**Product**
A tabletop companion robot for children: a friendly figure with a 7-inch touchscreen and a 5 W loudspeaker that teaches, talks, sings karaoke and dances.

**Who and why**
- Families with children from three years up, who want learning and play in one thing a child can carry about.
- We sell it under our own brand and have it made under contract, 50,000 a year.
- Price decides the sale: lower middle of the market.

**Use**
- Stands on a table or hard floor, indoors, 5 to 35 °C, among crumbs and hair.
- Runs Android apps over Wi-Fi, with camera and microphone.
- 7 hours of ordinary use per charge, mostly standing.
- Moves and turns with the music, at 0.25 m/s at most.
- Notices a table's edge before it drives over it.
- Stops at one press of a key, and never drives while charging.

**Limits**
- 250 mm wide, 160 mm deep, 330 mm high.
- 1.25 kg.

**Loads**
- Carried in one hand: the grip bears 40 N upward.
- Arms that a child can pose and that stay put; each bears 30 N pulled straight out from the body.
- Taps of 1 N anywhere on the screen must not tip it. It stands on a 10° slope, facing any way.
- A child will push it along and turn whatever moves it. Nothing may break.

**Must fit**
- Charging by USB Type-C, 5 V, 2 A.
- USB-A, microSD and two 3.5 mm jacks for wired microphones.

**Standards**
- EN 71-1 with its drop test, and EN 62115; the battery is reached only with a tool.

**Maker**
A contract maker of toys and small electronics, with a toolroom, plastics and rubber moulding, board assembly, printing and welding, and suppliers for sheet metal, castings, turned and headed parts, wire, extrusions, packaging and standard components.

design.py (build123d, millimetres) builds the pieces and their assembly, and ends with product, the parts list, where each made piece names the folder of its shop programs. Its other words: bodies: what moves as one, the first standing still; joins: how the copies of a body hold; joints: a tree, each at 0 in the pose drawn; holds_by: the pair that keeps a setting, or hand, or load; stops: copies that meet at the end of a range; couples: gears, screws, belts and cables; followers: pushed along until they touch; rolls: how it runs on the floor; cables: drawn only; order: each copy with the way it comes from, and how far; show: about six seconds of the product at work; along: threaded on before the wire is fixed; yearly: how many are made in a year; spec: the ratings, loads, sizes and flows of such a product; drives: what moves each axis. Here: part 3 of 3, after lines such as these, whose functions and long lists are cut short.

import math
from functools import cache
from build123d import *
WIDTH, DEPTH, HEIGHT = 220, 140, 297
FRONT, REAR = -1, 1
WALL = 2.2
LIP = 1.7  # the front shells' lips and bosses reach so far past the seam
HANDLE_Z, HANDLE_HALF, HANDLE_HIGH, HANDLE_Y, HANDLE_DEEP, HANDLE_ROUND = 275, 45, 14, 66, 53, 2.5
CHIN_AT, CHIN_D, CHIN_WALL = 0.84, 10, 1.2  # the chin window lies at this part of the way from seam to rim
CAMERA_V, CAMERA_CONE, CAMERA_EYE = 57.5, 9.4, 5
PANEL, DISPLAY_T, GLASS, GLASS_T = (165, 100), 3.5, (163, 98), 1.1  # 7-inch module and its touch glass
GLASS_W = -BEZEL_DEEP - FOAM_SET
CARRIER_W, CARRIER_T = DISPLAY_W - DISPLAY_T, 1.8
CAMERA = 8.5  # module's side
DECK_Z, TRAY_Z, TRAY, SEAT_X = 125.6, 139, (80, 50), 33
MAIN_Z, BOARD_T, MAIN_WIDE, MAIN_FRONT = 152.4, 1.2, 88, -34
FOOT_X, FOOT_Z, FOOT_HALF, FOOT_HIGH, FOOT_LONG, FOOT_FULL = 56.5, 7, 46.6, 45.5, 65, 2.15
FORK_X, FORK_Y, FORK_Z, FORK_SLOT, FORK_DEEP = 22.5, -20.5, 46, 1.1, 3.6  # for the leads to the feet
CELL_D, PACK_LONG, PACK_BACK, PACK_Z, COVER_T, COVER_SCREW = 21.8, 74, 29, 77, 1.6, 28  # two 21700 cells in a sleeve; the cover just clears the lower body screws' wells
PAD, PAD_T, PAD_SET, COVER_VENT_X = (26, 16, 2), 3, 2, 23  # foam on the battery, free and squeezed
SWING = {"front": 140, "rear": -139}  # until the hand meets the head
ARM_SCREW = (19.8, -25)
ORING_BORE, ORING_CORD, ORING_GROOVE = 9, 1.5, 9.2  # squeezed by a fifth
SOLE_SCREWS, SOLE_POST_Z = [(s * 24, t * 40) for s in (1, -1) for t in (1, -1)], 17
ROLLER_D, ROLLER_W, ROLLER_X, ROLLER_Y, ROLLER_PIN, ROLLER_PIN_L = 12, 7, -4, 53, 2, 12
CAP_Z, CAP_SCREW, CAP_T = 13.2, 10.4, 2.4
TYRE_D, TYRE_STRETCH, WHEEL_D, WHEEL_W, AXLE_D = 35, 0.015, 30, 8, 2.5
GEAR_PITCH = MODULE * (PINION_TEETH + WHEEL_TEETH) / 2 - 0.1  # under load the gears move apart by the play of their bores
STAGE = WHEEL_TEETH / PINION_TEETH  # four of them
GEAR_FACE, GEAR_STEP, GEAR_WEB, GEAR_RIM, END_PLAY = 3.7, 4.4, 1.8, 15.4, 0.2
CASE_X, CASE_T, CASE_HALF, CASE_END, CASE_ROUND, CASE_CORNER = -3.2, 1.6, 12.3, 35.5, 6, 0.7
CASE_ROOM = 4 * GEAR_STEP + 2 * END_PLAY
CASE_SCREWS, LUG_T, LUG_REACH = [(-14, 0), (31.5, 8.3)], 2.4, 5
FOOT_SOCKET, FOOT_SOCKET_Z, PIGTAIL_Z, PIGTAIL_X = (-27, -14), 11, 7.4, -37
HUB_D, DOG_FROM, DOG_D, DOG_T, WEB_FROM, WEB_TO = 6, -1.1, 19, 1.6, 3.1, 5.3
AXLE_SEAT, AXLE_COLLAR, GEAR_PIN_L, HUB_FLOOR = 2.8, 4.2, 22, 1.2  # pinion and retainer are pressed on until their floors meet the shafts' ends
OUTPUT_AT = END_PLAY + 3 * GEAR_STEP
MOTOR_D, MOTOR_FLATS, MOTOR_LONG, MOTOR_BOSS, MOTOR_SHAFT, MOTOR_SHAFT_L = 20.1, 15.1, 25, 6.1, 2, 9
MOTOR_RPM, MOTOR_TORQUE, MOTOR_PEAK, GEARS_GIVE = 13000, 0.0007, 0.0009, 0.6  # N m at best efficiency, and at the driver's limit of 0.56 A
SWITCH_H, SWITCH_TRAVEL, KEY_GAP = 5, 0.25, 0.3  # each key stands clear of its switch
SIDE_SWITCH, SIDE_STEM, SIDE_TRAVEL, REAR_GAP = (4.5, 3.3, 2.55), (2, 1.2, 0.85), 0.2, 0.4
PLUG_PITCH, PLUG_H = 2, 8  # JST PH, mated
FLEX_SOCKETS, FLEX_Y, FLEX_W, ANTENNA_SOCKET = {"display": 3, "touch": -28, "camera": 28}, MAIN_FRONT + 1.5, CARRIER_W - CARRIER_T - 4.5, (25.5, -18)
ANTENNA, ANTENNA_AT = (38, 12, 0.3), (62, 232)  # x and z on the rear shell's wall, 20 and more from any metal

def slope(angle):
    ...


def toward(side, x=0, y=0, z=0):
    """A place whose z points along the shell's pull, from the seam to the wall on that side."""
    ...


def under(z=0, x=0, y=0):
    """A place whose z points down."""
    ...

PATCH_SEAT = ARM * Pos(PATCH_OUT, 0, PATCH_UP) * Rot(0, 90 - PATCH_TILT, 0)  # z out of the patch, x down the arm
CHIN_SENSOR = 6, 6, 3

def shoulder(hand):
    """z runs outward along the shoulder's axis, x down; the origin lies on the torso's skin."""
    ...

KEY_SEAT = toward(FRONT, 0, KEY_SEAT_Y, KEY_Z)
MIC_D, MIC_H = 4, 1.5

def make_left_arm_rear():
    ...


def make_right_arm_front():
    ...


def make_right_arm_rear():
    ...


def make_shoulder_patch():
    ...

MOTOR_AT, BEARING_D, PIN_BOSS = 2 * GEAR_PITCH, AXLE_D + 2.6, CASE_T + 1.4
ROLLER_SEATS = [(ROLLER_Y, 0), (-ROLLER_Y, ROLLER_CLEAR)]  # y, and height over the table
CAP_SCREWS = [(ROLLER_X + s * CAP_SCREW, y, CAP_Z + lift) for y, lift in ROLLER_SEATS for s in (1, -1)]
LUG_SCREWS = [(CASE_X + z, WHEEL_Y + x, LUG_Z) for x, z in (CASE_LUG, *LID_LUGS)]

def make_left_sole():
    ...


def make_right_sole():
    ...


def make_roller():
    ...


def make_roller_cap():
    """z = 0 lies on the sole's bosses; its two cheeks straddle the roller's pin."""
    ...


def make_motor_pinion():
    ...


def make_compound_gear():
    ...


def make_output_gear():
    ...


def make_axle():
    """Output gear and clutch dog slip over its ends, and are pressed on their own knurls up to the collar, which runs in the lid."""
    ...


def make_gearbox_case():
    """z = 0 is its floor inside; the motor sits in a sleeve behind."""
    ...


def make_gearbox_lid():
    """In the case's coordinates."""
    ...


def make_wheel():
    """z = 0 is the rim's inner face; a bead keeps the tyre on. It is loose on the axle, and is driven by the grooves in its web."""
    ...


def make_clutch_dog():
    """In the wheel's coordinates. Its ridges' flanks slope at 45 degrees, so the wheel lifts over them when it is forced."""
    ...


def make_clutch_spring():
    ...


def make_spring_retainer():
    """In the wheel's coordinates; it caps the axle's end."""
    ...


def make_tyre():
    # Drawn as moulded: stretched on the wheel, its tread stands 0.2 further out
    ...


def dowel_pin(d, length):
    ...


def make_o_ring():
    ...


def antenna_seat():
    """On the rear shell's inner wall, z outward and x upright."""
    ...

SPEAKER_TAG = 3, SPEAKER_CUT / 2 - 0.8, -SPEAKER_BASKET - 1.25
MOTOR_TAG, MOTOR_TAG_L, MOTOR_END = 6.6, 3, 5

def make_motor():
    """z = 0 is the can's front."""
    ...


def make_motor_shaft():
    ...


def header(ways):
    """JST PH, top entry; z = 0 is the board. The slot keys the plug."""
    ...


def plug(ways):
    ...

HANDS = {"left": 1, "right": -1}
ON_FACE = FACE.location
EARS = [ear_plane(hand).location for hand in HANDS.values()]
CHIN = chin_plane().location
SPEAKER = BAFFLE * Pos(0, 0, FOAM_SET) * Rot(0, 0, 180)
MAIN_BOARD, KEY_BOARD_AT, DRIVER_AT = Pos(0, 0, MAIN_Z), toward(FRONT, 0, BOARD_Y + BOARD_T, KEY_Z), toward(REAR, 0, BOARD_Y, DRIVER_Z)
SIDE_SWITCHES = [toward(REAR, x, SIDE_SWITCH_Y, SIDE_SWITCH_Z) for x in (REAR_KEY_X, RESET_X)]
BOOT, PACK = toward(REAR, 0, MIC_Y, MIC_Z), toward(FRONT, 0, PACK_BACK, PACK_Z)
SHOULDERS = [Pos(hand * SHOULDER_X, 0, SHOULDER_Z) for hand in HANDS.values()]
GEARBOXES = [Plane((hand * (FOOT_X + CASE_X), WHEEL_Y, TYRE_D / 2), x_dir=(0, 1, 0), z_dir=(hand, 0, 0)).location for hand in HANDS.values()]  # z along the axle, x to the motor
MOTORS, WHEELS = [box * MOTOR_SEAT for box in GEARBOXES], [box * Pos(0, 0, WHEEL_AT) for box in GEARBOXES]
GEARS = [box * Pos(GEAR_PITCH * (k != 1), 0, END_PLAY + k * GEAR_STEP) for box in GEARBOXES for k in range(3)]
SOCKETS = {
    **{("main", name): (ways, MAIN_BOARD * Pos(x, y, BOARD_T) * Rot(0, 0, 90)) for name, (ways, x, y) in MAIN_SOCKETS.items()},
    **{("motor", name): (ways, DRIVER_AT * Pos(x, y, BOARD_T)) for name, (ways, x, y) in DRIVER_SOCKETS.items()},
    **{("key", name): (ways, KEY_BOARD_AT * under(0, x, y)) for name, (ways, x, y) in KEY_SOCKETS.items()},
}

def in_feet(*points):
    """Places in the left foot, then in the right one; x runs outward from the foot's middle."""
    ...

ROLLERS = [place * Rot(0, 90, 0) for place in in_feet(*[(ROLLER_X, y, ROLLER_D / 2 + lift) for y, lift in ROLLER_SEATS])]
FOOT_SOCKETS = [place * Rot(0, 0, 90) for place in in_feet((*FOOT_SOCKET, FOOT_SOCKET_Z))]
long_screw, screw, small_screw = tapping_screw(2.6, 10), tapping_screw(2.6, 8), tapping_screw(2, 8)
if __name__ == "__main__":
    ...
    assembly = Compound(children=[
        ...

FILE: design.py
        SHOULDERS[0] * make_left_arm_rear(),  # Left arm rear-1
        SHOULDERS[1] * make_right_arm_front(),  # Right arm front-1
        SHOULDERS[1] * make_right_arm_rear(),  # Right arm rear-1
        *[place * toward(REAR, hand * ARM_SCREW[0], LIP + 2, ARM_SCREW[1]) * small_screw for place, hand in zip(SHOULDERS, HANDS.values())],  # Arm screw
        *[place * Rot(0, 0, 90 - 90 * hand) * PATCH_SEAT * make_shoulder_patch() for place, hand in zip(SHOULDERS, HANDS.values())],  # Shoulder patch
        *[shoulder(hand) * Pos(0, 0, -2.2) * make_o_ring() for hand in HANDS.values()],  # Friction ring
        Pos(FOOT_X) * make_left_sole(),  # Left sole-1
        Pos(-FOOT_X) * make_right_sole(),  # Right sole-1
        *[place * under() * long_screw for place in in_feet(*[(x, y, SOLE_POST_Z - WALL) for x, y in SOLE_SCREWS])],  # Sole screw
        *[place * header(2) for place in FOOT_SOCKETS],  # Foot socket
        *[place * plug(2) for place in FOOT_SOCKETS],  # Foot plug
        *[place * make_roller() for place in ROLLERS],  # Roller
        *[place * Pos(0, 0, -ROLLER_PIN_L / 2) * dowel_pin(ROLLER_PIN, ROLLER_PIN_L) for place in ROLLERS],  # Roller pin
        *[place * make_roller_cap() for place in in_feet(*[(ROLLER_X, y, CAP_Z + lift) for y, lift in ROLLER_SEATS])],  # Roller cap
        *[place * Pos(0, 0, CAP_T) * small_screw for place in in_feet(*CAP_SCREWS)],  # Cap screw
        *[place * Pos(0, 0, LUG_T) * small_screw for place in in_feet(*LUG_SCREWS)],  # Lug screw
        *[box * make_gearbox_case() for box in GEARBOXES],  # Gearbox case
        *[box * make_gearbox_lid() for box in GEARBOXES],  # Gearbox lid
        *[box * Pos(x, y, CASE_ROOM + CASE_T) * small_screw for box in GEARBOXES for x, y in CASE_SCREWS],  # Gearbox screw
        *[place * make_motor() for place in MOTORS],  # Motor
        *[place * make_motor_shaft() for place in MOTORS],  # Motor shaft
        *[box * Pos(MOTOR_AT, 0, END_PLAY) * make_motor_pinion() for box in GEARBOXES],  # Motor pinion
        *[box * Pos(GEAR_PITCH, 0, (CASE_ROOM - GEAR_PIN_L) / 2) * dowel_pin(AXLE_D, GEAR_PIN_L) for box in GEARBOXES],  # Gear pin
        *[place * make_compound_gear() for place in GEARS],  # Compound gear
        *[box * Pos(0, 0, OUTPUT_AT) * make_output_gear() for box in GEARBOXES],  # Output gear
        *[box * make_axle() for box in GEARBOXES],  # Axle

        *[place * make_clutch_dog() for place in WHEELS],  # Clutch dog
        *[place * make_wheel() for place in WHEELS],  # Wheel
        *[place * make_tyre() for place in WHEELS],  # Tyre
        *[place * Pos(0, 0, WEB_TO) * make_clutch_spring() for place in WHEELS],  # Clutch spring
        *[place * make_spring_retainer() for place in WHEELS],  # Spring retainer
    ])


# ---------------------------------------------------------------- the product

def xyz(point):
    return [round(v, 3) + 0 for v in Vector(point)]


def at(place, x=0, y=0, z=0):
    return xyz((place * Pos(x, y, z)).position)


def along(place, way=1):
    return xyz(place.z_axis.direction * way)


def copies(name, *numbers):
    return [f"{name}-{n}" for n in numbers]


def made(name, material, finish):
    return {name: {"folder": name.lower().replace(" ", "_"), "material": material, "finish": finish}}


def unit(name, **parts):
    """A bought unit: each of its pieces with material, finish and grams."""
    return {piece.replace("_", " "): {"bought": name, "material": material, "finish": finish, "grams": grams} for piece, (material, finish, grams) in parts.items()}


def connector(kind, socket):
    """The copy of the header or plug at that socket."""
    ways = SOCKETS[socket][0]
    return f"{kind} {ways}-way-{[name for name, (n, _) in SOCKETS.items() if n == ways].index(socket) + 1}"


def cable(d, colour, *corners):
    """Straight from corner to corner, and round each of them."""
    corners, through = [Vector(*c) for c in corners], []
    runs = [b - a for a, b in zip(corners, corners[1:])]
    for k, run in enumerate(runs):
        for corner, other, way in ((corners[k], k - 1, 1), (corners[k + 1], k + 1, -1)):
            cut = max(3.4 * d, 1.5) * slope(run.get_angle(runs[other]) / 2) if 0 <= other < len(runs) else 0
            through.append(["frame", xyz(corner + run.normalized() * way * cut), xyz(run.normalized())])
    return {"d": d, "finish": f"{colour} plastic", "through": through}


def into(socket, pin=0.0, rise=9):
    """The last two corners of a wire that ends in that plug; pin counts from the middle."""
    return [at(SOCKETS[socket][1], pin * PLUG_PITCH, 0, PLUG_H + z) for z in (rise, 0)]


def up_the_neck(socket, x, y, pin):
    """Through the neck, out under the main board and over its edge into the plug."""
    above, end = into(("main", socket), pin)
    edge, low = above[0] + math.copysign(13, x), MAIN_Z - 5
    return [(x, y + 1.4 * pin, DECK_Z - 11), (x, y + 1.4 * pin, low), (edge, above[1], low), (edge, above[1], above[2]), above, end]


def flex(name, *corners):
    x, z = FLEX_SOCKETS[name], MAIN_Z + BOARD_T + 1
    return cable(0.3, "amber", *[at(ON_FACE, *c) for c in corners], (x, MAIN_FRONT - 6, z), (x, FLEX_Y, z))


def motor_wires(side, hand, motor, socket):
    """From the motor board through its fork to the plug in the foot, and the pigtail from the socket there to the motor's tags."""
    wires, tags = [], sorted((at(motor, s * MOTOR_TAG, 0, -MOTOR_LONG - MOTOR_TAG_L) for s in (1, -1)), key=lambda tag: tag[2])
    for n, (colour, way, tag) in enumerate(zip(("black", "red"), (1, -1), tags)):
        start = at(SOCKETS["motor", f"{side} motor"][1], hand * way * PLUG_PITCH / 2, 0, PLUG_H)
        fork, (x, y, z), turn = FORK_Y - FORK_DEEP + (n + 0.6) * FORK_SLOT, at(socket, -way * PLUG_PITCH / 2), hand * (FOOT_X + PIGTAIL_X - 1.5 * (1 - n))
        wires += [cable(1, colour, start, (start[0], fork, FORK_Z), (x, fork, FORK_Z), (x, y, z + PLUG_H + 10), (x, y, z + PLUG_H)),
                  cable(1, colour, (x, y, z), (x, y, PIGTAIL_Z), (turn, y, PIGTAIL_Z), (turn, *tag[1:]), tag)]
    return wires


def put(names, way=None, travel=30):
    return {"put": [names] if isinstance(names, str) else names, **({"from": way, "travel": travel} if way else {})}


def group(name, *steps):
    return {"group": name, "steps": list(steps)}


def plugs(*names):
    return [put(connector("Plug", name), along(SOCKETS[name][1]), 8) for name in names]


def headers(board):
    return [put(connector("Header", name), along(place), 8) for name, (_, place) in SOCKETS.items() if name[0] == board]


def off_the_face(name, clear):
    """Out of its seat behind the face, then back out of the shell."""
    return {"put": [name], "path": [along(ON_FACE, -clear), [0, 70, 0]]}


def foot(n, side):
    out, into_case, first = along(GEARBOXES[n - 1]), along(GEARBOXES[n - 1], -1), 3 * n - 2
    return [
        group(f"{side} wheel set", put(f"Wheel-{n}"), {"put": [f"Tyre-{n}"], "from": out, "travel": 12}),
        group(f"{side} axle", put(f"Axle-{n}"), put(f"Output gear-{n}", into_case, 25)),
        group(f"{side} gearbox", put(f"Gearbox case-{n}"), put([f"Motor-{n}", f"Motor shaft-{n}"], into_case), put(f"Motor pinion-{n}", out), put(f"Gear pin-{n}", out),
              *[put(f"Compound gear-{first + k}", out) for k in range(3)], put(f"@{side} axle", out), put(f"Gearbox lid-{n}", out),
              put(copies("Gearbox screw", 2 * n - 1, 2 * n), out, 15),
              *[put(name, out, 20) for name in (f"Clutch dog-{n}", f"@{side} wheel set", f"Clutch spring-{n}", f"Spring retainer-{n}")]),
        *[group(f"roller set {k}", put(f"Roller-{k}"), put(f"Roller pin-{k}", out, 15)) for k in (2 * n - 1, 2 * n)],
        group(f"{side} foot", put(f"{side.capitalize()} sole-1"), *[put(f"@roller set {k}", UP) for k in (2 * n - 1, 2 * n)], put(copies("Roller cap", 2 * n - 1, 2 * n), UP),
              put(copies("Cap screw", *range(4 * n - 3, 4 * n + 1)), UP), put(f"@{side} gearbox", UP), put(copies("Lug screw", *range(first, first + 3)), UP),
              put(f"Foot socket-{n}", UP, 12), put(f"Foot plug-{n}", UP, 8)),
    ]


def arm(n, side):
    name, hand = f"{side.capitalize()} arm", HANDS[side]
    return group(f"{side} arm", put(f"{name} front-1"), put(f"{name} rear-1", BACK), put(f"Arm screw-{n}", BACK), put(f"Shoulder patch-{n}", along(Rot(0, 0, 90 - 90 * hand) * PATCH_SEAT), 15),
                 {"put": [f"Friction ring-{n}"], "in_place": "opened"})  # the closed O-ring is stretched over the flange


def slide(body, place, way, stroke):
    return {"name": body, "type": "slide", "on": "frame", "moves": body, "at": at(place), "axis": way, "range": [0, round(stroke, 2)]}


def train(n, side):
    """From wheel to motor: each body with its place and its gear."""
    gears = [(f"{side} {name} gear", GEARS[3 * n - 1 - k], f"Compound gear-{3 * n - k}") for k, name in enumerate(("third", "second", "first"))]
    return [(f"{side} wheel", GEARBOXES[n - 1], f"Output gear-{n}"), *gears, (f"{side} rotor", MOTORS[n - 1], f"Motor pinion-{n}")]


UP, DOWN, FORE, BACK, ACROSS = [0, 0, 1], [0, 0, -1], [0, -1, 0], [0, 1, 0], [1, 0, 0]
WHITE, TURQUOISE = "#f1f2f6 plastic", "#12b5dc plastic"
SIDES = list(enumerate(HANDS, 1))
RATIO = STAGE ** 4
POWER_LEAD = list(enumerate(("red", "black", "yellow", "black", "red"), -2))
KEYS = [("chest key", "power button", KEY_SEAT, BACK, KEY_GAP, SWITCH_TRAVEL), ("rear key", "rear button", SIDE_SWITCHES[0], FORE, REAR_GAP, SIDE_TRAVEL)]
PORTS = ["Charge lamp-1", "Side switch-1", "Side switch-2", "USB-A socket-1", "Card holder-1", "Microphone jack-1", "Microphone jack-2", "Charging socket-1"]

product = {
    "name": "Children's companion robot",
    "yearly": 50000,
    "pieces": {
        **{k: v for name in ("Head front", "Head rear", "Body front", "Body rear", "Left arm front", "Left arm rear", "Right arm front", "Right arm rear", "Ear cap",
                             "Chest key", "Rear key", "Display carrier", "Speaker baffle", "Battery cover", "Roller cap")
           for k, v in made(name, "ABS", WHITE).items()},
        **{k: v for name in ("Ear ring", "Collar", "Key ring", "Shoulder patch", "Left sole", "Right sole") for k, v in made(name, "ABS", TURQUOISE).items()},
        **{k: v for name in ("Gearbox case", "Gearbox lid", "Motor pinion", "Compound gear", "Output gear", "Clutch dog", "Wheel", "Spring retainer", "Roller")
           for k, v in made(name, "acetal (POM)", "white plastic").items()},
        **{k: v for name in ("Main board", "Key board", "Motor board") for k, v in made(name, "FR4", "green").items()},
        **{k: v for name in ("Foam frame", "Speaker gasket", "Battery pad") for k, v in made(name, "foam", "black foam").items()},
        **made("Face plate", "ABS", "#26282e plastic"),
        **made("Neck", "PC-ABS", WHITE),
        **made("Camera window", "PC", "clear"),
        **made("Chin window", "PC", "#30323a plastic"),
        **made("Microphone boot", "silicone", "black rubber"),
        **made("Tyre", "TPE", "dark grey rubber"),
        **made("Clutch spring", "spring steel", "steel"),
        **made("Axle", "cold-heading steel C10C", "zinc steel"),
        **{name: {"bought": "TAPPING 2.6x10"} for name in ("Head screw", "Body screw", "Sole screw")},
        **{name: {"bought": "TAPPING 2.6x8"} for name in ("Carrier screw", "Speaker screw", "Baffle screw", "Cover screw", "Neck screw")},
        **{name: {"bought": "TAPPING 2x8"} for name in ("Main board screw", "Small board screw", "Arm screw", "Gearbox screw", "Cap screw", "Lug screw")},
        "Gear pin": {"bought": f"ISO2338 {AXLE_D}x{GEAR_PIN_L}"},
        "Roller pin": {"bought": f"ISO2338 {ROLLER_PIN}x{ROLLER_PIN_L}"},
        "Friction ring": {"bought": f"ORING {ORING_BORE}x{ORING_CORD}"},
        **unit("7-inch TFT display module 165 x 100 x 3.5, 1024 x 600, 30-way MIPI DSI, LED backlight, 1.1 W at usual brightness", Display=("steel", "steel", 62), Display_screen=("glass", "#1b56a8 paint", 43)),
        **unit("Android core module 40.5 x 40.5 x 2.8 with processor, memory, 32 GB flash, power management and Wi-Fi, 3.5 to 4.2 V, 1.1 W", Core_module=("FR4", "nickel", 10)),
        **unit("capacitive touch glass 163 x 98 x 1.1, 2.8 to 3.3 V", Touch_glass=("glass", "clear", 45)),
        **unit("fixed-focus camera module 8.5 x 8.5, 2 megapixels, 2.9 and 1.8 V", Camera=("plastic", "black plastic", 0.6)),
        **unit("infrared time-of-flight sensor module 6 x 6 x 3 with VL53L0X, range 600 mm behind its window, I2C, 2.6 to 3.5 V", Chin_sensor=("plastic", "black plastic", 0.2)),
        **unit("self-adhesive film antenna 38 x 12, 2.4 GHz", Antenna=("PET", "black plastic", 0.5)),
        **unit("lithium-ion battery pack 1S2P 21700, 3.7 V 10000 mAh, with protection board and NTC thermistor", Battery=("steel", "blue plastic", 143)),
        **unit("full-range loudspeaker 52 x 52 x 32, 4 ohm, 5 W", Speaker=("zinc steel", "zinc steel", 67), Speaker_magnet=("hard ferrite", "black ferrite", 37),
               Speaker_cone=("paper", "black paper", 1.4), Speaker_terminals=("tinned brass on fibre board", "tin", 0.4)),
        **unit("small brushed DC motor 130, 3.7 V, 13000 rpm, knurled shaft", Motor=("steel", "zinc steel", 16.6), Motor_shaft=("steel", "steel", 0.27)),
        **unit("electret voice microphone 4 mm, 2 V, on its leads", Microphone=("aluminium", "aluminium", 0.05)),
        **unit("tactile switch 6 x 6 x 5, surface mount, 1.6 N", Power_switch=("pa6", "black plastic", 0.25), Power_switch_button=("pom", "grey plastic", 0.03)),
        **unit("side-push tactile switch Alps SKRT, 4.5 x 3.4 x 3.3, surface mount, 1.6 N", Side_switch=("pa6", "black plastic", 0.15), Side_switch_button=("pom", "black plastic", 0.02)),
        **unit("right-angle LED 3 mm in a holder, red, 2 V 10 mA", Charge_lamp=("epoxy", "red plastic", 0.2)),
        **unit("USB-A socket GCT USB1046 for boards, 1.5 A", **{"USB-A socket": ("steel", "nickel", 1.3), "USB-A insert": ("pbt", "white plastic", 0.6)}),
        **unit("USB Type-C socket for boards, 3 A", Charging_socket=("stainless steel", "nickel", 0.6)),
        **unit("microSD card holder Hirose DM3AT, 13.85 x 15.95 x 1.7, push-push", Card_holder=("stainless steel", "nickel", 0.4)),
        **unit("PJ-320D surface-mount socket for a 3.5 mm jack", Microphone_jack=("pa6", "black plastic", 0.35)),
        **unit("inline socket for a JST PH plug, 2-way, 2 A, crimped on the motor's pigtail", Foot_socket=("pa6", "ivory plastic", 0.15)),
        **unit("JST PH plug, 2-way, 2 A, crimped on the lead to the foot", Foot_plug=("pa6", "white plastic", 0.12)),
        **{k: v for n in (2, 3, 4, 5, 7) for k, v in unit(f"JST PH header, {n}-way, 2 A", **{f"Header {n}-way": ("pa6", "ivory plastic", 0.06 * n)}).items()},
        **{k: v for n in (2, 3, 4, 5, 7) for k, v in unit(f"JST PH plug, {n}-way, 2 A, crimped on its lead", **{f"Plug {n}-way": ("pa6", "white plastic", 0.06 * n)}).items()},
    },
    "bodies": {
        "frame": ["Body front-1"],
        "chest key": ["Chest key-1"], "power button": ["Power switch button-1"], "rear key": ["Rear key-1"], "rear button": ["Side switch button-1"],
        "reset button": ["Side switch button-2"],  # pushed with a pin, through its hole in the port recess
        **{f"{side} arm": [f"{side.capitalize()} arm front-1", f"{side.capitalize()} arm rear-1", f"Arm screw-{n}", f"Shoulder patch-{n}", f"Friction ring-{n}"] for n, side in SIDES},
        **{body: [gear] for n, side in SIDES for body, _, gear in train(n, side)[1:-1]},
        **{f"{side} wheel": [f"{name}-{n}" for name in ("Axle", "Output gear", "Clutch dog", "Wheel", "Tyre", "Clutch spring", "Spring retainer")] for n, side in SIDES},
        **{f"{side} rotor": [f"Motor shaft-{n}", f"Motor pinion-{n}"] for n, side in SIDES},
        **{f"roller {n}": [f"Roller-{n}"] for n in range(1, 5)},
    },
    "joins": [
        ["Collar-1", "Body front-1", "glue"], ["Microphone boot-1", "Body front-1", "press"], ["Microphone-1", "Microphone boot-1", "press"],
        ["Camera window-1", "Face plate-1", "glue"], ["Chin window-1", "Head front-1", "glue"], ["Chin sensor-1", "Chin window-1", "glue"],
        # These six stick by their own adhesive film
        ["Camera-1", "Display carrier-1", "glue"], ["Antenna-1", "Head rear-1", "glue"], ["Battery pad-1", "Battery cover-1", "glue"],
        ["Foam frame-1", "Face plate-1", "glue"], ["Touch glass-1", "Foam frame-1", "glue"], ["Foam frame-2", "Display-1", "glue"],
        *[[f"Ear ring-{n}", f"Ear cap-{n}", "glue"] for n, _ in SIDES],
        *[[f"Shoulder patch-{n}", f"{side.capitalize()} arm {half}-1", "glue"] for n, side in SIDES for half in ("front", "rear")],
        *[[f"{hub}-{n}", f"{shaft}-{n}", "press"] for n, _ in SIDES for hub, shaft in (("Motor pinion", "Motor shaft"), ("Output gear", "Axle"), ("Clutch dog", "Axle"), ("Spring retainer", "Axle"))],
        *[[f"Tyre-{n}", f"Wheel-{n}", "press"] for n, _ in SIDES],  # stretched over the bead
        *[[part, "Main board-1", "solder"] for part in ("Core module-1", *PORTS)], ["Power switch-1", "Key board-1", "solder"],
        *[[connector("Header", name), f"{name[0].capitalize()} board-1", "solder"] for name in SOCKETS],
        *[[connector("Plug", name), connector("Header", name), "press"] for name in SOCKETS],  # friction latches, which pull apart by hand
        *[[f"Foot socket-{n}", other, "press"] for n, side in SIDES for other in (f"{side.capitalize()} sole-1", f"Foot plug-{n}")],
    ],
    "joints": [
        *[{"name": body, "type": "hinge", "on": "frame", "moves": body, "at": at(place), "axis": ACROSS} for n, side in SIDES for body, place, _ in train(n, side)],
        *[{"name": f"roller {n}", "type": "hinge", "on": "frame", "moves": f"roller {n}", "at": at(place), "axis": ACROSS} for n, place in enumerate(ROLLERS, 1)],
        *[{"name": f"{side} shoulder", "type": "hinge", "on": "frame", "moves": f"{side} arm", "at": at(shoulder(HANDS[side])), "axis": along(shoulder(HANDS[side]), -HANDS[side]),
           "range": sorted(SWING.values()), "holds_by": [f"Friction ring-{n}", "Body rear-1"]} for n, side in SIDES],
        *[slide(body, place, way, stroke) for key, button, place, way, gap, travel in KEYS for body, stroke in ((key, gap + travel), (button, travel))],
        slide("reset button", SIDE_SWITCHES[1], FORE, SIDE_TRAVEL),
    ],
    # Keys and buttons end their travel on the switches' own domes; pressed harder, the chest key lands on its feet
    "stops": [{"joint": f"{side} shoulder", "at": end, "between": [f"{side.capitalize()} arm {half}-1", f"Head {half}-1"]} for side in HANDS for half, end in SWING.items()],
    "couples": [{"follows": fast[0], "drive": slow[0], "ratio": -STAGE, "between": [fast[2], slow[2]]} for n, side in SIDES for slow, fast in zip(train(n, side), train(n, side)[1:])],
    "followers": [{"joint": "power button", "between": ["Power switch button-1", "Chest key-1"], "toward": -1},
                  {"joint": "rear button", "between": ["Side switch button-1", "Rear key-1"], "toward": -1}],
    # The speed is the unloaded one; on a table a wheel makes about nine tenths of it
    "drives": [{"joint": f"{side} wheel", "by": [f"Motor-{n}", f"Motor shaft-{n}"], "rated": round(MOTOR_TORQUE * RATIO * GEARS_GIVE, 3),
                "peak": round(MOTOR_PEAK * RATIO * GEARS_GIVE, 3), "speed": round(6 * MOTOR_RPM / RATIO)} for n, side in SIDES],
    "rolls": {"along": FORE, "wheels": [*[[f"{side} wheel", f"Tyre-{n}"] for n, side in SIDES], *[[f"roller {n}", f"Roller-{n}"] for n in range(1, 5)]]},
    # Supply: 5 V, 2 A at the Type-C socket feeds the BQ25601, a switching charger with a power path: it carries the robot first, charges the pack with the rest (2 A at most),
    # ends the charge by the pack's own current or after 10 hours, and watches its thermistor. The core module reads the pack's voltage, the charger's state and whether a cable is in.
    # The protected pack plugs into the key board, which has its 4 A fuse; the 5-way leads carry each pole on two 2 A contacts, and the thermistor on the fifth.
    # VSYS, 3.5 to 4.2 V, feeds the core module (2 A peak), the converters, the amplifier (1 A) and the motor board (1.1 A at most).
    # Rails on the main board: 1.8 V, 0.2 A (display, camera, stop timer); 2.9 V, 0.4 A (touch, camera, sensor, bias); 5 V, 0.5 A (USB-A, switched and limited; a TVS array guards it and the data pair);
    # for the display 9.6 V, 30 mA, +18 V and -6 V, 1 mA, and the backlight, 9.6 V, 130 mA at full brightness.
    # Motors: one DRV8847 on the motor board, with dead time and thermal cut-out, holds each to 0.56 A, so a jammed one takes 1.1 W; supply, four inputs and the enable line come by the 7-way lead.
    # Stop: the enable line comes from a timer, not from the computer. It falls at once when the chest key is pressed, and within 0.1 s when the program hangs or the charging cable is put in.
    # Held down, the chest key switches the core module off by its own power management; the reset pin, held, makes the charger drop VSYS.
    # Speaker: class D amplifier, one pair. Chest key and microphone: from the key board by the 3-way lead. Chin sensor: 2.9 V and I2C by the 4-way lead. Display, touch glass, camera: flat cables.
    # The battery's lead, the feet's leads and those to the face are cut 80 longer than drawn, so that they can be plugged in just before the shells close
    "cables": [
        *[cable(1.3, colour, *[at(PACK, COVER_VENT_X + pin * PLUG_PITCH, 0, CELL_D + z) for z in (0, 12)], *into(("key", "battery"), pin, 10)) for pin, colour in POWER_LEAD],
        *[cable(1.3, colour, *into(("key", "power"), pin, 13)[::-1], *up_the_neck("power", 7, 4, pin)) for pin, colour in POWER_LEAD],
        *[cable(1.2, colour, *into(("motor", "drive"), pin, 21)[::-1], *up_the_neck("drive", 3, -3.5, pin))
          for pin, colour in enumerate(("blue", "green", "red", "black", "yellow", "white", "orange"), -3)],
        *[cable(0.9, colour, *into(("key", "chest"), pin, 18)[::-1], *up_the_neck("chest", -7, 3, pin)) for pin, colour in enumerate(("black", "red", "white"), -1)],
        *[cable(0.7, colour, at(BOOT, 1.7 * pin, 0, 1.4 + MIC_H), at(BOOT, 1.7 * pin, 0, 15), *into(("key", "microphone"), pin, 7)) for pin, colour in ((-0.5, "black"), (0.5, "red"))],
        *[cable(1.1, colour, *[at(SPEAKER, 2 * pin * SPEAKER_TAG[0], -SPEAKER_TAG[1] - y, SPEAKER_TAG[2]) for y in (0, 9)], *into(("main", "speaker"), pin, 12))
          for pin, colour in ((-0.5, "red"), (0.5, "black"))],
        cable(1.5, "grey", at(CHIN, z=-CHIN_WALL - CHIN_SENSOR[2]), at(CHIN, z=-13), (-53, -42, 157), (-55, -9, 172), *into(("main", "sensor"), rise=10)),
        *[wire for (side, hand), motor, socket in zip(HANDS.items(), MOTORS, FOOT_SOCKETS) for wire in motor_wires(side, hand, motor, socket)],
        flex("display", *[(FLEX_SOCKETS["display"], 0.7 - PANEL[1] / 2, w) for w in (CARRIER_W, FLEX_W)]),
        flex("touch", *[(FLEX_SOCKETS["touch"], -GLASS[1] / 2 - v, w) for v, w in ((0, GLASS_W - 0.6), (3.2, GLASS_W - 0.6), (3.2, FLEX_W))]),
        flex("camera", *[(0, CAMERA_V + CAMERA / 2 + v, w) for v, w in ((0, CARRIER_W + 0.3), (3, CARRIER_W + 0.3), (3, FLEX_W))], (FLEX_SOCKETS["camera"], 30, FLEX_W), (FLEX_SOCKETS["camera"], -45, FLEX_W)),
        cable(0.8, "black", *[at(antenna_seat(), z=-z) for z in (ANTENNA[2], 12)], *[at(MAIN_BOARD, *ANTENNA_SOCKET, z) for z in (22, BOARD_T + 1.3)]),
    ],
    "order": [
        group("face", put("Face plate-1"), put("Camera window-1", along(ON_FACE, -1), 12)),
        group("carrier", put("Display carrier-1"), put("Camera-1", along(ON_FACE), 12)),
        group("chin", put("Chin window-1"), put("Chin sensor-1", along(CHIN, -1), 8)),
        group("front of the head", put("Head front-1"), {"put": ["@chin"], "path": [along(CHIN, -14), [0, 70, 0]]}, put("@face", along(ON_FACE)),
              off_the_face("Foam frame-1", 6), off_the_face("Touch glass-1", 6), off_the_face("Foam frame-2", 5),
              {**off_the_face("Display-1", 4), "put": ["Display-1", "Display screen-1"]}, off_the_face("@carrier", 8), put(copies("Carrier screw", *range(1, 7)), along(ON_FACE, -1), 70)),
        group("loudspeaker", put("Speaker baffle-1"), put("Speaker gasket-1", BACK, 8), put(["Speaker-1", "Speaker magnet-1", "Speaker cone-1", "Speaker terminals-1"], BACK, 40),
              put(copies("Speaker screw", 1, 2, 3, 4), BACK, 15)),
        group("main board", put("Main board-1"), put(["Charge lamp-1", "Microphone jack-1", "Microphone jack-2", "Charging socket-1"], DOWN, 8), put(["USB-A socket-1", "USB-A insert-1"], DOWN, 8),
              *[put([f"Side switch-{n}", f"Side switch button-{n}"], DOWN, 8) for n in (1, 2)], put(["Card holder-1", "Core module-1"], UP, 8), *headers("main")),
        group("board on the neck", put("Neck-1"), put("@main board", UP), put(copies("Main board screw", 1, 2, 3, 4), UP, 15)),
        *[group(f"{side} ear", put(f"Ear cap-{n}"), put(f"Ear ring-{n}", along(EARS[n - 1]), 10)) for n, side in SIDES],
        group("head", put("Head rear-1"), put("Rear key-1", FORE, 45), put("Antenna-1", FORE, 65), put("@loudspeaker", FORE, 75), put(copies("Baffle screw", 1, 2, 3, 4), FORE, 70),
              put("@board on the neck", FORE, 50), put(copies("Neck screw", 1, 2), FORE, 40), *plugs(*[name for name in SOCKETS if name[0] == "main"]), *[put(f"@{side} ear", FORE) for side in HANDS],
              put("@front of the head", FORE, 50), put(copies("Head screw", *range(1, 6)), BACK, 60)),
        *[arm(n, side) for n, side in SIDES],
        group("key board", put("Key board-1"), put(["Power switch-1", "Power switch button-1"], FORE, 8), *headers("key")),
        group("motor board", put("Motor board-1"), *headers("motor")),
        group("microphone", put("Microphone boot-1"), put("Microphone-1", BACK, 8)),
        group("padded cover", put("Battery cover-1"), put("Battery pad-1", BACK)),
        group("back of the body", put("Body rear-1"), put("Battery-1", FORE, 40), put("@padded cover", FORE, 40), put(copies("Cover screw", 1, 2), FORE, 45)),
        *[step for n, side in SIDES for step in foot(n, side)],
        # The body's front lies face down, and all is put in and screwed from behind; the head is fast before its leads are plugged in, and the battery's plug is the last
        put("Body front-1"), put("Collar-1", FORE, 50), put("@microphone", BACK, 45), put("Key ring-1", BACK, 60), put("Chest key-1", BACK, 60),
        put("@key board", BACK, 50), put("@motor board", BACK, 45), put(copies("Small board screw", 1, 2, 3, 4), BACK, 50),
        put("@head", BACK, 130), put(copies("Neck screw", 3, 4), BACK, 40), *[put(f"@{side} arm", BACK) for side in HANDS],
        *plugs(*[name for name in SOCKETS if name[0] != "main" and name[1] != "battery"], ("key", "battery")),
        put("@back of the body", BACK, 70), put(copies("Body screw", 1, 2, 3, 4), BACK, 50),
        *[step for n, side in SIDES for step in (put(f"@{side} foot", DOWN, 35), put(copies("Sole screw", *range(4 * n - 3, 4 * n + 1)), DOWN, 25))],
    ],
    "show": [
        {"move": {"chest key": KEY_GAP + SWITCH_TRAVEL}, "seconds": 0.3}, {"move": {"chest key": 0}, "seconds": 0.3}, {"light": True, "seconds": 0.5},
        {"move": {"left shoulder": 115, "right shoulder": -45}, "seconds": 1},
        {"move": {"roll": 160}, "seconds": 1.3}, {"move": {"left shoulder": -45, "right shoulder": 115}, "seconds": 1},
        {"move": {"roll": 0}, "seconds": 1.3}, {"move": {"left shoulder": 0, "right shoulder": 0}, "seconds": 0.8},
    ],
    # Watts and hours are for usual use, standing: core module 1.1, display 1.1, sound, touch and sensors 0.4; dancing adds 3 W while it lasts
    "spec": {"size": [WIDTH, DEPTH, HEIGHT], "grams": 1150, "volts": 3.7, "watts": 2.6, "run_hours": 7,
             "loads": [{"on": "Head rear-1", "newtons": 40, "way": UP, "at": [0, 22, HANDLE_Z + 10]}, {"joint": "left shoulder", "newtons": 30}]},
}
